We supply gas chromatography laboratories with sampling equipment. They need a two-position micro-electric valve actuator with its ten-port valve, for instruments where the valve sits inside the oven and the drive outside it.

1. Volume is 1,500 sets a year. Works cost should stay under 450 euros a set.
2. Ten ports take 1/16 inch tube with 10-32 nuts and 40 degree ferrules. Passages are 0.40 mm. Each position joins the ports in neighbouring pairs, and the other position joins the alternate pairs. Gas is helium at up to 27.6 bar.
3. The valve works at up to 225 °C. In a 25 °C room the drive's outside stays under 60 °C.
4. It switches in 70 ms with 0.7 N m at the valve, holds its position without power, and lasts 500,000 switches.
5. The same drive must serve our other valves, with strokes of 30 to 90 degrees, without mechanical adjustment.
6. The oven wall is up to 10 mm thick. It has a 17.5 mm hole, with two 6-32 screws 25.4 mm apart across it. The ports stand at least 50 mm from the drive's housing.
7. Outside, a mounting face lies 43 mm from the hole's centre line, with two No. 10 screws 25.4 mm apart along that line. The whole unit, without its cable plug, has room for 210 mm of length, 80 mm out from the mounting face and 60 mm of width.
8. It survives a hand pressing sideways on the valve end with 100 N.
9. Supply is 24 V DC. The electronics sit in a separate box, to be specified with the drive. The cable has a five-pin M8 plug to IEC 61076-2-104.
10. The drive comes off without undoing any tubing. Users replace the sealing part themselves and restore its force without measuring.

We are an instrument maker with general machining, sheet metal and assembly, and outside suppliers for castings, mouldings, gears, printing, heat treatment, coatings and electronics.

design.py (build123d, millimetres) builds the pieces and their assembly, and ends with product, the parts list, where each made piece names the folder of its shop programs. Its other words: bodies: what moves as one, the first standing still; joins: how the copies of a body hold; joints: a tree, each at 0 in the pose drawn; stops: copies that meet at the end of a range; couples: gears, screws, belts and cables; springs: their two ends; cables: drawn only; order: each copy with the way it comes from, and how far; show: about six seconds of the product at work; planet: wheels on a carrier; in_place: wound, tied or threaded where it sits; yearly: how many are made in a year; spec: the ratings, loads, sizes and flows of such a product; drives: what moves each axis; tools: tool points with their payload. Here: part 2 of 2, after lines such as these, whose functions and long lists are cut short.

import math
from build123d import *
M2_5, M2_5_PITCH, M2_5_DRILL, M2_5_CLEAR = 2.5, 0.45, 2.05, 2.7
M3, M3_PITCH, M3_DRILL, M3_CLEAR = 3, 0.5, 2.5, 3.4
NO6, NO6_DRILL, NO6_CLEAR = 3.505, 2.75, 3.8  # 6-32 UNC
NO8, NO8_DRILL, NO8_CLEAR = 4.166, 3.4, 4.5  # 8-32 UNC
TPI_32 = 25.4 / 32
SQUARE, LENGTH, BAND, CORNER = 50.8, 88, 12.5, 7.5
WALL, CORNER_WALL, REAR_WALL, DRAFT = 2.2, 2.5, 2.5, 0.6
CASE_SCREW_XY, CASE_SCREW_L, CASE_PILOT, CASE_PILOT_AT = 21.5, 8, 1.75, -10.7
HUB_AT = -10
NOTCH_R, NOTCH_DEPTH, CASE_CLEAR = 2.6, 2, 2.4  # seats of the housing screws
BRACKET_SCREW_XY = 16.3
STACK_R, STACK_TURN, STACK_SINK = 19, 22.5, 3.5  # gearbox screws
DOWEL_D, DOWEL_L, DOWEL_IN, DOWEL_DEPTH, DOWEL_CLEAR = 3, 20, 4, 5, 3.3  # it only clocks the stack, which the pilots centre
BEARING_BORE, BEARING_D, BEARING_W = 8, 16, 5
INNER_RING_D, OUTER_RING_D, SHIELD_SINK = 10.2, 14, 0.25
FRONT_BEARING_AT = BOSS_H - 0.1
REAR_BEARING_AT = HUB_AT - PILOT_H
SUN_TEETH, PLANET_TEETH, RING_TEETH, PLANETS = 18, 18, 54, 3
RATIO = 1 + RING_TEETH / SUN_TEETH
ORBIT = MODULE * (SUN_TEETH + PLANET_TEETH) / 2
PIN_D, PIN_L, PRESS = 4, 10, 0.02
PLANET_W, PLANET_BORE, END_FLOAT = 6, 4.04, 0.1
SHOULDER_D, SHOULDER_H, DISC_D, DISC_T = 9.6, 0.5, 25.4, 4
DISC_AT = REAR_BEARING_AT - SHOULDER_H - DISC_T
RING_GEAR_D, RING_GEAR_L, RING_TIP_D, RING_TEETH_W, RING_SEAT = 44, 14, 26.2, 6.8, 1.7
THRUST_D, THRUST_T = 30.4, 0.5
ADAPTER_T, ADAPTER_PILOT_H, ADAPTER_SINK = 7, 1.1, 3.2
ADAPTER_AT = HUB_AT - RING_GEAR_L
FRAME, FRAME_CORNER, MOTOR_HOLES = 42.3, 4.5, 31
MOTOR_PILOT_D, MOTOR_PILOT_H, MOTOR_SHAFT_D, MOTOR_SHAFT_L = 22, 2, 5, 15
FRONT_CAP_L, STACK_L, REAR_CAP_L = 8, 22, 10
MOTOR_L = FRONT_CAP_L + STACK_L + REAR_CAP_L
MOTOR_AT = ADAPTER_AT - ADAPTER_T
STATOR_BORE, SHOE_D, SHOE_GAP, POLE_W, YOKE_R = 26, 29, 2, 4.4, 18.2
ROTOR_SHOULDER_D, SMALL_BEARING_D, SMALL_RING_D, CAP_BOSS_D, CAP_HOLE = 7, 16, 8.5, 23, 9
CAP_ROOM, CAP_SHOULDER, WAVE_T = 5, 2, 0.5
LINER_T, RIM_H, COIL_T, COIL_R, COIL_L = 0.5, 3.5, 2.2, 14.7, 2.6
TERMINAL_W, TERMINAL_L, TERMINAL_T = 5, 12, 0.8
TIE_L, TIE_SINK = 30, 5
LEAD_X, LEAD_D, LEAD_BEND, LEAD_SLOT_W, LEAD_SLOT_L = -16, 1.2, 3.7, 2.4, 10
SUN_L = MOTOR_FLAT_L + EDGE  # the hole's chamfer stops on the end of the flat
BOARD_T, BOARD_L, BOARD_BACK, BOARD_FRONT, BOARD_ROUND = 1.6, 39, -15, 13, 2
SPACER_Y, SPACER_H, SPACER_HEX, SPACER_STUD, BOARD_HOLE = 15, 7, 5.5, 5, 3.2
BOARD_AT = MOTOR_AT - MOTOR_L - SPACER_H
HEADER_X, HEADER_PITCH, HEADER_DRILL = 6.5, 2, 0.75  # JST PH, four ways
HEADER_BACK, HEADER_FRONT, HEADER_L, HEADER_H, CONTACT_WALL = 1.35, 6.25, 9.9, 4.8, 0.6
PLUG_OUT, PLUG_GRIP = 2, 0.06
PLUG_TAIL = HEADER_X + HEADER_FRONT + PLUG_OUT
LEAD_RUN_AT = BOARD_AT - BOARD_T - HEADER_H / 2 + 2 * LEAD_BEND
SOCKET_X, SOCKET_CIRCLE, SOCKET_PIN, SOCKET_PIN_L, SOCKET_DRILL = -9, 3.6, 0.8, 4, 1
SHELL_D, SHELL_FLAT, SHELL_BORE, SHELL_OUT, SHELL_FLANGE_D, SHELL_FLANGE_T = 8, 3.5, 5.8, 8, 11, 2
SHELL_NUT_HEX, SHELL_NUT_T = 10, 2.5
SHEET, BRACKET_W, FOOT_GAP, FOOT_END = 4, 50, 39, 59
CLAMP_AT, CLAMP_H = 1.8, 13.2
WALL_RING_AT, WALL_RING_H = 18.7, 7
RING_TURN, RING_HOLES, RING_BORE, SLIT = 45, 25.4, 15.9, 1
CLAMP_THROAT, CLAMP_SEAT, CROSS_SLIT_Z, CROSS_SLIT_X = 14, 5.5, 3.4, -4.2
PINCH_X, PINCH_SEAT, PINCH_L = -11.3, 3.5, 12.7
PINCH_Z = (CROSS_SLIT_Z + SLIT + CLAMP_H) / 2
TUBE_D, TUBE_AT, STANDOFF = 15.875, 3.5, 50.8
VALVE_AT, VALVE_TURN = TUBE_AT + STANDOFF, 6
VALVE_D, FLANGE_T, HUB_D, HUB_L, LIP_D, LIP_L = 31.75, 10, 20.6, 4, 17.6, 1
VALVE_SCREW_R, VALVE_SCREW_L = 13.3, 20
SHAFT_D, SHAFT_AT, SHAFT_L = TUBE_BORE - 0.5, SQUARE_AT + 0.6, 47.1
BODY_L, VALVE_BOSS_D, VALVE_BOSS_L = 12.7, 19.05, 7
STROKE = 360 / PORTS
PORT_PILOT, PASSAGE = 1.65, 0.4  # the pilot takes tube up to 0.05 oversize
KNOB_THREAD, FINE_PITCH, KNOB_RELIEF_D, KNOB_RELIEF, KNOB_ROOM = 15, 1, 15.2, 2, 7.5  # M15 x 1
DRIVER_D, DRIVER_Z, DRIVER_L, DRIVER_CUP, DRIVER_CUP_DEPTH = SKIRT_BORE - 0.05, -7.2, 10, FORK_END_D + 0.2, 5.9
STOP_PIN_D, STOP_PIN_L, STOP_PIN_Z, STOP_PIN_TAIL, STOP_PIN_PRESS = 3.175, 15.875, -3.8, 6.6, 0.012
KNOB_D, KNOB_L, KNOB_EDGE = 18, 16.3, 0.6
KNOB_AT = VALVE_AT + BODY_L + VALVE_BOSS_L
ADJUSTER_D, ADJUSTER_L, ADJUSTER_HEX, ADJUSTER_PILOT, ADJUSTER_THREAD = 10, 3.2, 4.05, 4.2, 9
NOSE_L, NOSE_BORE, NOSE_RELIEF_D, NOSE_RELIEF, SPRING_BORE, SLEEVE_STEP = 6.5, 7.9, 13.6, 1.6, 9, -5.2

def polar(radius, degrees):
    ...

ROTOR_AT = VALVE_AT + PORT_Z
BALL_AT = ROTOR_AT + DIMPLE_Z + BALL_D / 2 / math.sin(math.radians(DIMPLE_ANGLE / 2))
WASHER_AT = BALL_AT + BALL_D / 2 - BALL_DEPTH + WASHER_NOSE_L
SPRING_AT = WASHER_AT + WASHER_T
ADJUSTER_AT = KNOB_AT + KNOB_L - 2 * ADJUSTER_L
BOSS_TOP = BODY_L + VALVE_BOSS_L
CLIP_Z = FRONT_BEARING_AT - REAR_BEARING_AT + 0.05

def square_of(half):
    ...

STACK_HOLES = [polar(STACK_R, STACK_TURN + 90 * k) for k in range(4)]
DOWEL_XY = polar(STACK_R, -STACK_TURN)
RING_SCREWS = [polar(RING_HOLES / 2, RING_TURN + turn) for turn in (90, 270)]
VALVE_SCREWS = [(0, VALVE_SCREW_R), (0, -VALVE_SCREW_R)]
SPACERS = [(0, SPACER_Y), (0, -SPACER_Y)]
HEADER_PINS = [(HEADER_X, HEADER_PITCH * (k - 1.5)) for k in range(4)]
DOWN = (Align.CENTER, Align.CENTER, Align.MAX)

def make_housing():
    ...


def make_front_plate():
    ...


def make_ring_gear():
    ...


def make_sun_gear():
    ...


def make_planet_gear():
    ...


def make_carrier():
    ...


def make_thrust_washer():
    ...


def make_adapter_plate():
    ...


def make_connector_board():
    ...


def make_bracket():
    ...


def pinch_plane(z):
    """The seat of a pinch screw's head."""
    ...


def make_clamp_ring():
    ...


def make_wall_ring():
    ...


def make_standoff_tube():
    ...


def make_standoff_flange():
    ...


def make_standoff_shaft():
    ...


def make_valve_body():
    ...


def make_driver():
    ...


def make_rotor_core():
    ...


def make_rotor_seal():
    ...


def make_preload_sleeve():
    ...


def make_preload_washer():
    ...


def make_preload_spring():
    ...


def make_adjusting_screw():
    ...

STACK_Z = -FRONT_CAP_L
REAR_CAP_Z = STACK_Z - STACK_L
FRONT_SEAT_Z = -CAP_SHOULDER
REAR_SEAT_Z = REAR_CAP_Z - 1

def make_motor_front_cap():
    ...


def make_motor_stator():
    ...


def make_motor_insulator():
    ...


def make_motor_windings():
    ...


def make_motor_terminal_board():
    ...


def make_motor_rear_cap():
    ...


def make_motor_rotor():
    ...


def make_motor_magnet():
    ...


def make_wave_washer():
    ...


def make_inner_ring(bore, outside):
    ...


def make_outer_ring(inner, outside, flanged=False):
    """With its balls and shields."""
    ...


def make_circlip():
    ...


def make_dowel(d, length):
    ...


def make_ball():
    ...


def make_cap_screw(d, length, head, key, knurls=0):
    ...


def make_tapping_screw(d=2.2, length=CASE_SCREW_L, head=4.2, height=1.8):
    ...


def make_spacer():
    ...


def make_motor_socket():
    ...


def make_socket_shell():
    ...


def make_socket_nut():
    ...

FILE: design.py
def make_lead_header():
    with BuildPart() as header:
        with Locations((HEADER_X - HEADER_BACK, 0, BOARD_T)):
            Box(HEADER_BACK + HEADER_FRONT, HEADER_L, HEADER_H, align=(Align.MIN, Align.CENTER, Align.MIN))
        with Locations((HEADER_X + HEADER_BACK, 0, BOARD_T + HEADER_H / 2)):
            Box(HEADER_FRONT, HEADER_L - 2 * CONTACT_WALL, HEADER_H - 2 * CONTACT_WALL, align=(Align.MIN, Align.CENTER, Align.CENTER), mode=Mode.SUBTRACT)
        with Locations(*[(x, y, BOARD_T) for x, y in HEADER_PINS]):
            Cylinder(HEADER_DRILL / 2 - 0.1, 2 * BOARD_T, align=DOWN)
    return header.part


def make_lead_plug():
    with BuildPart() as plug:
        with Locations((HEADER_X + HEADER_BACK, 0, BOARD_T + HEADER_H / 2)):
            Box(HEADER_FRONT - HEADER_BACK + PLUG_OUT, HEADER_L - 2 * CONTACT_WALL + PLUG_GRIP, HEADER_H - 2 * CONTACT_WALL, align=(Align.MIN, Align.CENTER, Align.CENTER))
        with Locations((HEADER_X + HEADER_FRONT + PLUG_OUT, 0, BOARD_T + HEADER_H / 2)):
            Box(PLUG_OUT / 2, HEADER_L, HEADER_H - CONTACT_WALL, align=(Align.MAX, Align.CENTER, Align.CENTER))
    return plug.part


# ---- Places. The unit lies on its side, the knob toward -x and the bracket's foot toward +y.

CENTRE_LINE = Plane((0, 0, SQUARE / 2), x_dir=(0, -1, 0), z_dir=(-1, 0, 0)).location
OUTPUT_TURN = VALVE_TURN + 180 - STROKE / 2  # position A: the stop pin lies between ports 6 and 7
SUN_TURN = 180 / SUN_TEETH + RATIO * OUTPUT_TURN
PLANET_TURNS = [OUTPUT_TURN + 360 / PLANETS * k for k in range(PLANETS)]
FLIP = Rot(180, 0, 0)


def at(station, turn=0, xy=(0, 0)):
    return CENTRE_LINE * Pos(*xy, station) * Rot(0, 0, turn)


def spot(station, xy=(0, 0), turn=0):
    return list((at(station, turn) * Pos(*xy)).position)


if __name__ == "__main__":
    motor, board, valve = at(MOTOR_AT), at(BOARD_AT) * FLIP, at(VALVE_AT, VALVE_TURN)
    clamp, wall_ring = at(CLAMP_AT, RING_TURN), at(WALL_RING_AT, RING_TURN)
    bearings = [at(FRONT_BEARING_AT), at(REAR_BEARING_AT) * FLIP]
    motor_bearings = [at(MOTOR_AT + z) for z in (FRONT_SEAT_Z, REAR_SEAT_Z)]
    outer_ring, inner_ring = make_outer_ring(INNER_RING_D, BEARING_D, flanged=True), make_inner_ring(BEARING_BORE, INNER_RING_D)
    small_outer, small_inner = make_outer_ring(SMALL_RING_D, SMALL_BEARING_D), make_inner_ring(MOTOR_SHAFT_D, SMALL_RING_D)
    planet, planet_pin, insulator = make_planet_gear(), make_dowel(PIN_D, PIN_L), make_motor_insulator()
    m3 = {length: make_cap_screw(M3, length, 5.5, 2.5) for length in (6, 8, 25, TIE_L)}
    valve_screw = make_cap_screw(M2_5, VALVE_SCREW_L, 4.5, 2, knurls=28)
    ring_screw, bracket_screw = make_cap_screw(NO8, PINCH_L, 6.86, 3.57), make_cap_screw(NO8, 9.5, 6.86, 3.57, knurls=36)
    case_screw, spacer, adjuster = make_tapping_screw(), make_spacer(), make_adjusting_screw()

    assembly = Compound(children=[
        at(0) * make_front_plate(),  # Front plate-1
        at(0) * make_housing(),  # Housing-1
        *[at(-NOTCH_DEPTH, xy=xy) * case_screw for xy in square_of(CASE_SCREW_XY)],  # Housing screw
        *[place * outer_ring for place in bearings],  # Bearing outer ring
        *[place * inner_ring for place in bearings],  # Bearing inner ring
        at(REAR_BEARING_AT, OUTPUT_TURN) * make_carrier(),  # Carrier-1
        at(REAR_BEARING_AT + CLIP_Z) * make_circlip(),  # Circlip-1
        *[at(DISC_AT + DISC_T - PIN_L, xy=polar(ORBIT, turn)) * planet_pin for turn in PLANET_TURNS],  # Planet pin
        *[at(DISC_AT - END_FLOAT - PLANET_W, turn * (1 - RING_TEETH / PLANET_TEETH), polar(ORBIT, turn)) * planet for turn in PLANET_TURNS],  # Planet gear
        at(ADAPTER_AT) * make_ring_gear(),  # Ring gear-1
        at(HUB_AT + DOWEL_IN - DOWEL_L, xy=DOWEL_XY) * make_dowel(DOWEL_D, DOWEL_L),  # Ring dowel-1
        at(ADAPTER_AT + RING_SEAT - THRUST_T) * make_thrust_washer(),  # Thrust washer-1
        at(ADAPTER_AT) * make_adapter_plate(),  # Adapter plate-1
        *[at(-STACK_SINK, xy=xy) * m3[25] for xy in STACK_HOLES],  # Gearbox screw
        *[at(ADAPTER_AT - ADAPTER_SINK, xy=xy) * m3[8] for xy in square_of(MOTOR_HOLES / 2)],  # Motor screw
        at(MOTOR_AT + MOTOR_SHAFT_L - SUN_L, SUN_TURN) * make_sun_gear(),  # Sun gear-1
        motor * make_motor_stator(),  # Motor stator-1
        at(MOTOR_AT, SUN_TURN) * make_motor_rotor(),  # Motor rotor-1
        motor * make_motor_front_cap(),  # Motor front cap-1
        motor * make_motor_rear_cap(),  # Motor rear cap-1
        *[place * insulator for place in (at(MOTOR_AT + STACK_Z), at(MOTOR_AT + REAR_CAP_Z) * FLIP)],  # Motor insulator
        at(MOTOR_AT + STACK_Z - STACK_L / 2) * make_motor_windings(),  # Motor windings-1
        at(MOTOR_AT + STACK_Z - STACK_L / 2) * make_motor_magnet(),  # Motor magnet-1
        at(MOTOR_AT + REAR_CAP_Z - RIM_H, xy=(TERMINAL_W / 2 - YOKE_R, 0)) * make_motor_terminal_board(),  # Motor terminal board-1
        *[place * small_outer for place in motor_bearings],  # Motor bearing outer ring
        *[place * small_inner for place in motor_bearings],  # Motor bearing inner ring
        at(MOTOR_AT + REAR_SEAT_Z - BEARING_W) * make_wave_washer(),  # Motor wave washer-1
        *[at(MOTOR_AT - MOTOR_L + TIE_SINK, xy=xy) * FLIP * m3[TIE_L] for xy in square_of(MOTOR_HOLES / 2)],  # Motor tie screw
        *[at(MOTOR_AT - MOTOR_L, xy=xy) * FLIP * spacer for xy in SPACERS],  # Board spacer
        board * make_connector_board(),  # Connector board-1
        board * make_motor_socket(),  # Motor socket-1
        at(REAR_WALL - LENGTH, xy=(SOCKET_X, 0)) * FLIP * make_socket_shell(),  # Socket shell-1
        at(-LENGTH, xy=(SOCKET_X, 0)) * FLIP * make_socket_nut(),  # Socket nut-1
        board * make_lead_header(),  # Lead header-1
        board * make_lead_plug(),  # Lead plug-1
        *[at(BOARD_AT - BOARD_T, xy=xy) * FLIP * m3[6] for xy in SPACERS],  # Board screw
        at(0) * make_bracket(),  # Bracket-1
        *[at(SHEET, xy=xy) * bracket_screw for xy in square_of(BRACKET_SCREW_XY)[1:3]],  # Bracket screw
        clamp * make_clamp_ring(),  # Clamp ring-1
        *[at(CLAMP_AT + CLAMP_SEAT, xy=xy) * ring_screw for xy in RING_SCREWS],  # Ring screw
        clamp * pinch_plane(PINCH_Z).location * ring_screw,  # Ring screw-3
        wall_ring * make_wall_ring(),  # Wall ring-1
        wall_ring * pinch_plane(WALL_RING_H / 2).location * make_cap_screw(NO6, PINCH_L, 5.7, 2.78),  # Wall ring screw-1
        at(TUBE_AT) * make_standoff_tube(),  # Standoff tube-1
        valve * make_standoff_flange(),  # Standoff flange-1
        at(SHAFT_AT, OUTPUT_TURN) * make_standoff_shaft(),  # Standoff shaft-1
        at(VALVE_AT + DRIVER_Z, OUTPUT_TURN) * make_driver(),  # Driver-1
        at(VALVE_AT + STOP_PIN_Z, OUTPUT_TURN) * Plane.YZ.offset(-STOP_PIN_TAIL).location * make_dowel(STOP_PIN_D, STOP_PIN_L),  # Stop pin-1
        valve * make_valve_body(),  # Valve body-1
        *[valve * Pos(x, y, BODY_L) * valve_screw for x, y in VALVE_SCREWS],  # Valve screw
        at(ROTOR_AT, OUTPUT_TURN) * make_rotor_core(),  # Rotor core-1
        at(ROTOR_AT, OUTPUT_TURN) * make_rotor_seal(),  # Rotor seal-1
        at(KNOB_AT) * make_preload_sleeve(),  # Preload sleeve-1
        at(BALL_AT) * make_ball(),  # Preload ball-1
        at(WASHER_AT) * make_preload_washer(),  # Preload washer-1
        at(SPRING_AT) * make_preload_spring(),  # Preload spring-1
        *[at(ADJUSTER_AT + k * ADJUSTER_L) * adjuster for k in range(2)],  # Adjusting screw
    ])


def copies(name, count):
    return [f"{name}-{k + 1}" for k in range(count)]


def thread(d, pitch, start, end, xy=(0, 0), male=False):
    return {"male": male, "d": d, "pitch": pitch, "from": [*xy, start], "to": [*xy, end]}


def made(folder, material, finish, *threads):
    return {"folder": folder, "material": material, "finish": finish, **({"threads": list(threads)} if threads else {})}


def inch_screw(name, d, length):
    return {"bought": f"socket cap screw {name}, ASME B18.3", "material": "alloy steel 42CrMo4", "finish": "blackened steel",
            "threads": [thread(d, TPI_32, 0, -length, male=True)]}


def motor_part(material, finish, grams, *threads):
    return {"bought": "hybrid stepper motor NEMA 17, 42 x 40, two phases, 1.8 deg, 1.7 A, 0.4 N m, D-cut shaft 5 (0/-0.012) x 15, flat 4.5 x 12, two M3 in its back",
            "material": material, "finish": finish, "grams": grams, **({"threads": list(threads)} if threads else {})}


def put(names, way, travel):
    return {"put": [names] if isinstance(names, str) else names, "from": way, "travel": travel}


FRONT, REAR, BEHIND = [-1, 0, 0], [1, 0, 0], [0, 1, 0]


def across(turn):
    """The direction square to the centre line, at that angle."""
    return list(Vector(spot(0, (1, 0), turn)) - Vector(spot(0)))


def port_mouth(number):
    return spot(ROTOR_AT, (VALVE_D / 2 - 1, 0), VALVE_TURN - (number - 1) * STROKE)


OUTPUT_BEARING = "flanged ball bearing F688-ZZ C3, 8 x 16 x 5"
MOTOR_COPIES = ["Motor stator-1", "Motor rotor-1", "Motor front cap-1", "Motor rear cap-1", "Motor terminal board-1", "Motor wave washer-1",
                *copies("Motor insulator", 2), "Motor windings-1", "Motor magnet-1", *copies("Motor bearing outer ring", 2),
                *copies("Motor bearing inner ring", 2), *copies("Motor tie screw", 4)]

product = {
    "name": "Two-position micro-electric valve actuator with standoff and ten-port valve",
    "yearly": 1500,
    "pieces": {
        "Housing": made("housing", "PC-ABS", "#1d1f22 plastic"),
        "Front plate": made("front_plate", "aluminium 6061-T6", "aluminium"),
        "Carrier": made("carrier", "alloy steel 42CrMo4", "steel"),
        "Planet gear": made("planet_gear", "case-hardening steel 16MnCr5", "steel"),
        "Sun gear": made("sun_gear", "case-hardening steel 16MnCr5", "steel"),
        "Ring gear": made("ring_gear", "alloy steel 42CrMo4", "steel"),
        "Thrust washer": made("thrust_washer", "stainless spring steel 301", "stainless steel"),
        "Adapter plate": made("adapter_plate", "aluminium 6061-T6", "aluminium"),
        "Connector board": made("connector_board", "FR4", "green plastic"),
        "Bracket": made("bracket", "aluminium 5052-H32", "aluminium"),
        "Clamp ring": made("clamp_ring", "aluminium 6061-T6", "#17181b anodised"),
        "Wall ring": made("wall_ring", "aluminium 6061-T6", "#17181b anodised"),
        "Standoff tube": made("standoff_tube", "stainless steel 304", "stainless steel"),
        "Standoff flange": made("standoff_flange", "stainless steel 304", "stainless steel"),
        "Standoff shaft": made("standoff_shaft", "stainless steel 303", "stainless steel"),
        "Driver": made("driver", "stainless steel 420", "stainless steel"),
        "Valve body": made("valve_body", "stainless steel 316", "stainless steel", thread(KNOB_THREAD, FINE_PITCH, BOSS_TOP, BOSS_TOP - KNOB_ROOM + KNOB_RELIEF)),
        "Rotor core": made("rotor_core", "stainless steel 420", "stainless steel"),
        "Rotor seal": made("rotor_seal", "PPS-CF-PTFE", "#1c1c1d plastic"),
        "Preload sleeve": made("preload_sleeve", "stainless steel 303", "stainless steel", thread(KNOB_THREAD, FINE_PITCH, -NOSE_RELIEF, -NOSE_L, male=True),
                               thread(ADJUSTER_D, FINE_PITCH, KNOB_L, KNOB_L - ADJUSTER_THREAD)),
        "Preload washer": made("preload_washer", "stainless steel 303", "stainless steel"),
        "Preload spring": made("preload_spring", "stainless spring steel 301", "stainless steel"),
        "Adjusting screw": made("adjusting_screw", "stainless steel 303", "stainless steel", thread(ADJUSTER_D, FINE_PITCH, ADJUSTER_L, 0, male=True)),
        "Motor stator": motor_part("electrical steel M400-50A", "blackened steel", 112),
        "Motor rotor": motor_part("steel", "steel", 74),
        "Motor front cap": motor_part("aluminium A380", "aluminium", 22, *[thread(M3, M3_PITCH, 0, STACK_Z, xy) for xy in square_of(MOTOR_HOLES / 2)]),
        "Motor rear cap": motor_part("aluminium A380", "aluminium", 24, *[thread(M3, M3_PITCH, -MOTOR_L, REAR_CAP_Z - CAP_ROOM, xy) for xy in SPACERS]),
        "Motor insulator": motor_part("PA6", "white plastic", 1),
        "Motor windings": motor_part("copper", "copper", 26),
        "Motor magnet": motor_part("NdFeB", "nickel", 6),
        "Motor terminal board": motor_part("FR4", "green plastic", 0.2),
        "Motor bearing outer ring": motor_part("bearing steel 100Cr6", "steel", 3.5),
        "Motor bearing inner ring": motor_part("bearing steel 100Cr6", "steel", 1.4),
        "Motor wave washer": motor_part("spring steel", "blackened steel", 0.2),
        "Motor tie screw": motor_part("steel", "zinc steel", 2, thread(M3, M3_PITCH, 0, -TIE_L, male=True)),
        "Bearing outer ring": {"bought": OUTPUT_BEARING, "material": "bearing steel 100Cr6", "finish": "steel", "grams": 3.1},
        "Bearing inner ring": {"bought": OUTPUT_BEARING, "material": "bearing steel 100Cr6", "finish": "steel", "grams": 1.2},
        "Circlip": {"bought": "DIN6799 6"},
        "Planet pin": {"bought": "hardened dowel pin ISO 8734 4 x 10", "material": "bearing steel 100Cr6", "finish": "steel"},
        "Ring dowel": {"bought": "hardened dowel pin ISO 8734 3 x 20", "material": "bearing steel 100Cr6", "finish": "steel"},
        "Stop pin": {"bought": "hardened stainless dowel pin 1/8 x 5/8, ASME B18.8.2", "material": "stainless steel 420", "finish": "stainless steel"},
        "Preload ball": {"bought": "BALL 4", "material": "stainless steel 420", "finish": "stainless steel"},
        "Housing screw": {"bought": "TAPPING 2.2x8"},
        "Gearbox screw": {"bought": "ISO4762 M3x25", "finish": "blackened steel"},
        "Motor screw": {"bought": "ISO4762 M3x8", "finish": "blackened steel"},
        "Board screw": {"bought": "ISO4762 M3x6", "finish": "zinc steel"},
        "Valve screw": {"bought": f"ISO4762 M2.5x{VALVE_SCREW_L}", "material": "stainless steel 304", "finish": "stainless steel"},
        "Bracket screw": inch_screw("8-32 x 3/8", NO8, 9.5),
        "Ring screw": inch_screw("8-32 x 1/2", NO8, PINCH_L),
        "Wall ring screw": inch_screw("6-32 x 1/2", NO6, PINCH_L),
        "Board spacer": {"bought": "hexagon spacer M3 x 7, male-female", "material": "brass C360", "finish": "brass", "grams": 1.6,
                         "threads": [thread(M3, M3_PITCH, 0, -SPACER_STUD, male=True), thread(M3, M3_PITCH, SPACER_H, SPACER_H - SPACER_STUD)]},
        "Motor socket": {"bought": "keyed M8 power inlet socket, contact carrier for boards, 5 pins, 30 V 3 A", "material": "PA6", "finish": "black plastic", "grams": 0.7},
        "Socket shell": {"bought": "screw-locking panel shell M8 x 1 for that contact carrier", "material": "brass C360", "finish": "nickel", "grams": 3,
                         "threads": [thread(SHELL_D, FINE_PITCH, REAR_WALL + SHELL_OUT, 0, male=True)]},
        "Socket nut": {"bought": "flat panel nut M8 x 1, 10 across flats", "material": "brass C360", "finish": "nickel", "grams": 0.8,
                       "threads": [thread(SHELL_D, FINE_PITCH, SHELL_NUT_T, 0)]},
        "Lead header": {"bought": "keyed header connector JST S4B-PH-K, 4 pins, 2 A", "material": "PA6", "finish": "white plastic", "grams": 0.3},
        "Lead plug": {"bought": "keyed plug JST PHR-4, 4 pins, 2 A", "material": "PA6", "finish": "white plastic", "grams": 0.2},
    },
    "bodies": {
        "frame": ["Front plate-1"],
        "output": ["Carrier-1", "Circlip-1", *copies("Bearing inner ring", 2), *copies("Planet pin", PLANETS), "Standoff shaft-1", "Driver-1",
                   "Stop pin-1", "Rotor core-1", "Rotor seal-1"],
        "motor rotor": ["Motor rotor-1", "Motor magnet-1", "Sun gear-1", *copies("Motor bearing inner ring", 2)],
        **{f"planet {k + 1}": [name] for k, name in enumerate(copies("Planet gear", PLANETS))},
    },
    "joins": [
        *[[name, "Front plate-1", "press"] for name in copies("Bearing outer ring", 2)],
        *[[name, "Carrier-1", "press"] for name in copies("Planet pin", PLANETS)],
        ["Circlip-1", "Carrier-1", "snap"],
        ["Ring dowel-1", "Front plate-1", "press"],
        ["Sun gear-1", "Motor rotor-1", "glue"],  # the flat carries the torque; retaining compound (Loctite 648) fills the play and keeps the gear on
        ["Motor socket-1", "Connector board-1", "solder"],
        ["Lead header-1", "Connector board-1", "solder"],
        ["Lead plug-1", "Lead header-1", "press"],  # held by its contacts and a friction catch
        ["Clamp ring-1", "Standoff tube-1", "clamp"],
        ["Wall ring-1", "Standoff tube-1", "clamp"],
        ["Standoff tube-1", "Standoff flange-1", "weld"],  # TIG, round the lip
        ["Stop pin-1", "Driver-1", "press"],
        ["Rotor seal-1", "Rotor core-1", "overmould"],
        ["Preload ball-1", "Preload washer-1", "press"],
    ],
    "joints": [
        {"name": "valve", "type": "hinge", "on": "frame", "moves": "output", "at": spot(HUB_AT / 2), "axis": FRONT, "range": [0, STROKE]},
        {"name": "motor", "type": "hinge", "on": "frame", "moves": "motor rotor", "at": spot(MOTOR_AT - MOTOR_L / 2), "axis": FRONT},
        *[{"name": f"planet {k + 1}", "type": "hinge", "on": "output", "moves": f"planet {k + 1}",
           "at": spot(DISC_AT - END_FLOAT - PLANET_W / 2, polar(ORBIT, turn)), "axis": FRONT} for k, turn in enumerate(PLANET_TURNS)],
    ],
    "stops": [{"joint": "valve", "at": end, "between": ["Stop pin-1", "Valve body-1"]} for end in (0, STROKE)],
    "couples": [
        {"follows": "motor", "drive": "valve", "ratio": RATIO, "between": ["Sun gear-1", "Planet gear-1"], "planet": True},
        *[{"follows": f"planet {k + 1}", "drive": "valve", "ratio": -RING_TEETH / PLANET_TEETH, "between": [name, "Ring gear-1"], "planet": True}
          for k, name in enumerate(copies("Planet gear", PLANETS))],
    ],
    # The speed is the mean of 36 degrees in 70 ms. The peak is the motor's 0.4 N m through the 4 to 1 stage, less its friction.
    # The drive itself turns without end, and learns any stroke from 30 to 90 degrees; this valve's stops give it 36.
    "drives": [{"joint": "valve", "by": ["Motor stator-1", "Motor rotor-1"], "rated": 0.7, "peak": 1.4, "speed": 514, "brake": False}],
    "tools": [{"on": "Rotor seal-1", "at": spot(ROTOR_AT), "payload_kg": 0}],
    "springs": [{"copy": "Preload spring-1", "from": ["frame", spot(SPRING_AT)], "to": ["frame", spot(ADJUSTER_AT)]}],
    # One rail: 24 V DC, 2.5 A while it moves, from the mains adapter to the separate control module, which is left out.
    # The module's two H-bridges chop it to 1.7 A a phase, sense the stall at each stop, and then cut the current.
    # Its cable is screwed to the rear socket (3 A): pins 1 and 2 phase B, pin 3 ground and shield, pins 4 and 5 phase A.
    # The board leads pin 3 through the spacers to the motor's frame, and the phases to the lead plug (2 A).
    # Four AWG 24 leads, 45 long, run from there round the board's edge and under it to the motor's terminal board; the loop gives the plug its travel.
    # There is no brake, encoder, switch, stop button or fan.
    "cables": [
        {"d": LEAD_D, "finish": f"{colour} plastic", "through": [
            ["frame", spot(MOTOR_AT + REAR_CAP_Z - RIM_H - TERMINAL_T, (LEAD_X, y)), REAR],
            ["frame", spot(LEAD_RUN_AT + LEAD_BEND, (LEAD_X, y)), REAR],
            ["frame", spot(LEAD_RUN_AT, (LEAD_X + LEAD_BEND, y)), across(0)],
            ["frame", spot(LEAD_RUN_AT, (PLUG_TAIL, y)), across(0)],
            ["frame", spot(LEAD_RUN_AT - LEAD_BEND, (PLUG_TAIL + LEAD_BEND, y)), REAR],
            ["frame", spot(LEAD_RUN_AT - 2 * LEAD_BEND, (PLUG_TAIL, y)), BEHIND]]}
        for colour, (_, y) in zip(("black", "green", "red", "blue"), HEADER_PINS)],
    "order": [
        {"put": ["Front plate-1"]},
        put("Ring dowel-1", REAR, 10),
        put(["Bearing outer ring-1", "Bearing inner ring-1"], FRONT, 10),
        put(["Bearing outer ring-2", "Bearing inner ring-2"], REAR, 10),
        {"group": "carrier", "steps": [{"put": ["Carrier-1"]}, put(copies("Planet pin", PLANETS), REAR, 10)]},
        put("@carrier", REAR, 30),
        put("Circlip-1", BEHIND, 25),
        put("Ring gear-1", REAR, 25),
        put(copies("Planet gear", PLANETS), REAR, 15),
        put("Thrust washer-1", REAR, 8),
        {"group": "board", "steps": [{"put": ["Connector board-1"]}, put("Motor socket-1", REAR, 8), put("Lead header-1", REAR, 8)]},
        {"group": "motor", "steps": [
            {"put": MOTOR_COPIES},
            # The gear slides on by hand, flat to flat, until it stops on the flat's end, flush with the shaft.
            put("Sun gear-1", FRONT, 15),
            put("Adapter plate-1", FRONT, 20),
            put(copies("Motor screw", 4), FRONT, 12),
            put(copies("Board spacer", 2), REAR, 10),
            put("@board", REAR, 10),
            put(copies("Board screw", 2), REAR, 10),
            put("Lead plug-1", across(0), 7)]},  # it is crimped on the motor's leads
        put("@motor", REAR, 15),
        put(copies("Gearbox screw", 4), FRONT, 35),
        {"group": "housing", "steps": [{"put": ["Housing-1"]}, put("Socket shell-1", FRONT, 100), put("Socket nut-1", REAR, 10)]},
        put("@housing", REAR, 95),
        put(copies("Housing screw", 4), FRONT, 12),
        put("Bracket-1", BEHIND, 30),
        put(copies("Bracket screw", 2), FRONT, 15),
        put("Clamp ring-1", FRONT, 15),
        put(copies("Ring screw", 2), FRONT, 25),
        {"group": "rotor", "steps": [{"put": ["Rotor core-1"]}, {"put": ["Rotor seal-1"], "in_place": "poured"}]},  # the seal is moulded and finished on its core
        {"group": "washer", "steps": [{"put": ["Preload washer-1"]}, put("Preload ball-1", REAR, 6)]},

        {"group": "preload", "steps": [
            {"put": ["Preload sleeve-1"]}, put("@washer", FRONT, 25), put("Preload spring-1", FRONT, 20),
            put("Adjusting screw-1", FRONT, 10), put("Adjusting screw-2", FRONT, 10)]},
        # The stop pin is pressed in through the cutout. The driver is turned to one stop, and the rotor goes in with its tab in line with the slot.
        {"group": "valve", "steps": [{"put": ["Valve body-1"]}, put("Driver-1", REAR, 12), put("Stop pin-1", across(OUTPUT_TURN), 20),
                                     put("@rotor", FRONT, 25), put("@preload", FRONT, 10)]},
        {"group": "standoff", "steps": [
            {"put": ["Standoff flange-1"]},
            put("Standoff tube-1", REAR, 12),
            put("Standoff shaft-1", FRONT, 55),
            put("@valve", FRONT, 12),
            put(copies("Valve screw", 2), FRONT, 45),
            put("Wall ring-1", REAR, 28)]},
        put("@standoff", FRONT, 15),
        put("Ring screw-3", across(RING_TURN + 90), 25),
        put("Wall ring screw-1", across(RING_TURN + 90), 25),
    ],
    "show": [{"move": {"valve": angle}, "seconds": 1.5} for angle in (STROKE, 0, STROKE, 0)],
    "spec": {
        "size": [SHELL_OUT + LENGTH + KNOB_AT + KNOB_L, SQUARE / 2 + FOOT_GAP + SHEET, SQUARE],
        "grams": 900,
        "volts": 24,
        "mates": [["Adapter plate-1", "NEMA 17"], ["Wall ring-1", "holes 25.4"]],
        "hot": {"Valve body-1": 225},  # in its oven
        # The stall at a stop, twice the rated torque; a hand on the knob; the gas
        "loads": [{"joint": "valve", "newton_metres": 1.4}, {"on": "Preload sleeve-1", "newtons": 100, "way": BEHIND, "at": spot(KNOB_AT + KNOB_L / 2)},
                  {"in": "Valve body-1", "bar": 27.6}],
        "flows": [
            {"of": "helium", "bar": 27.6, "in": port_mouth(1), "out": port_mouth(10), "open": {"valve": 0}, "shut": {"valve": STROKE}, "bore": PASSAGE},
            {"of": "helium", "bar": 27.6, "in": port_mouth(1), "out": port_mouth(2), "open": {"valve": STROKE}, "shut": {"valve": 0}, "bore": PASSAGE}],
    },
}
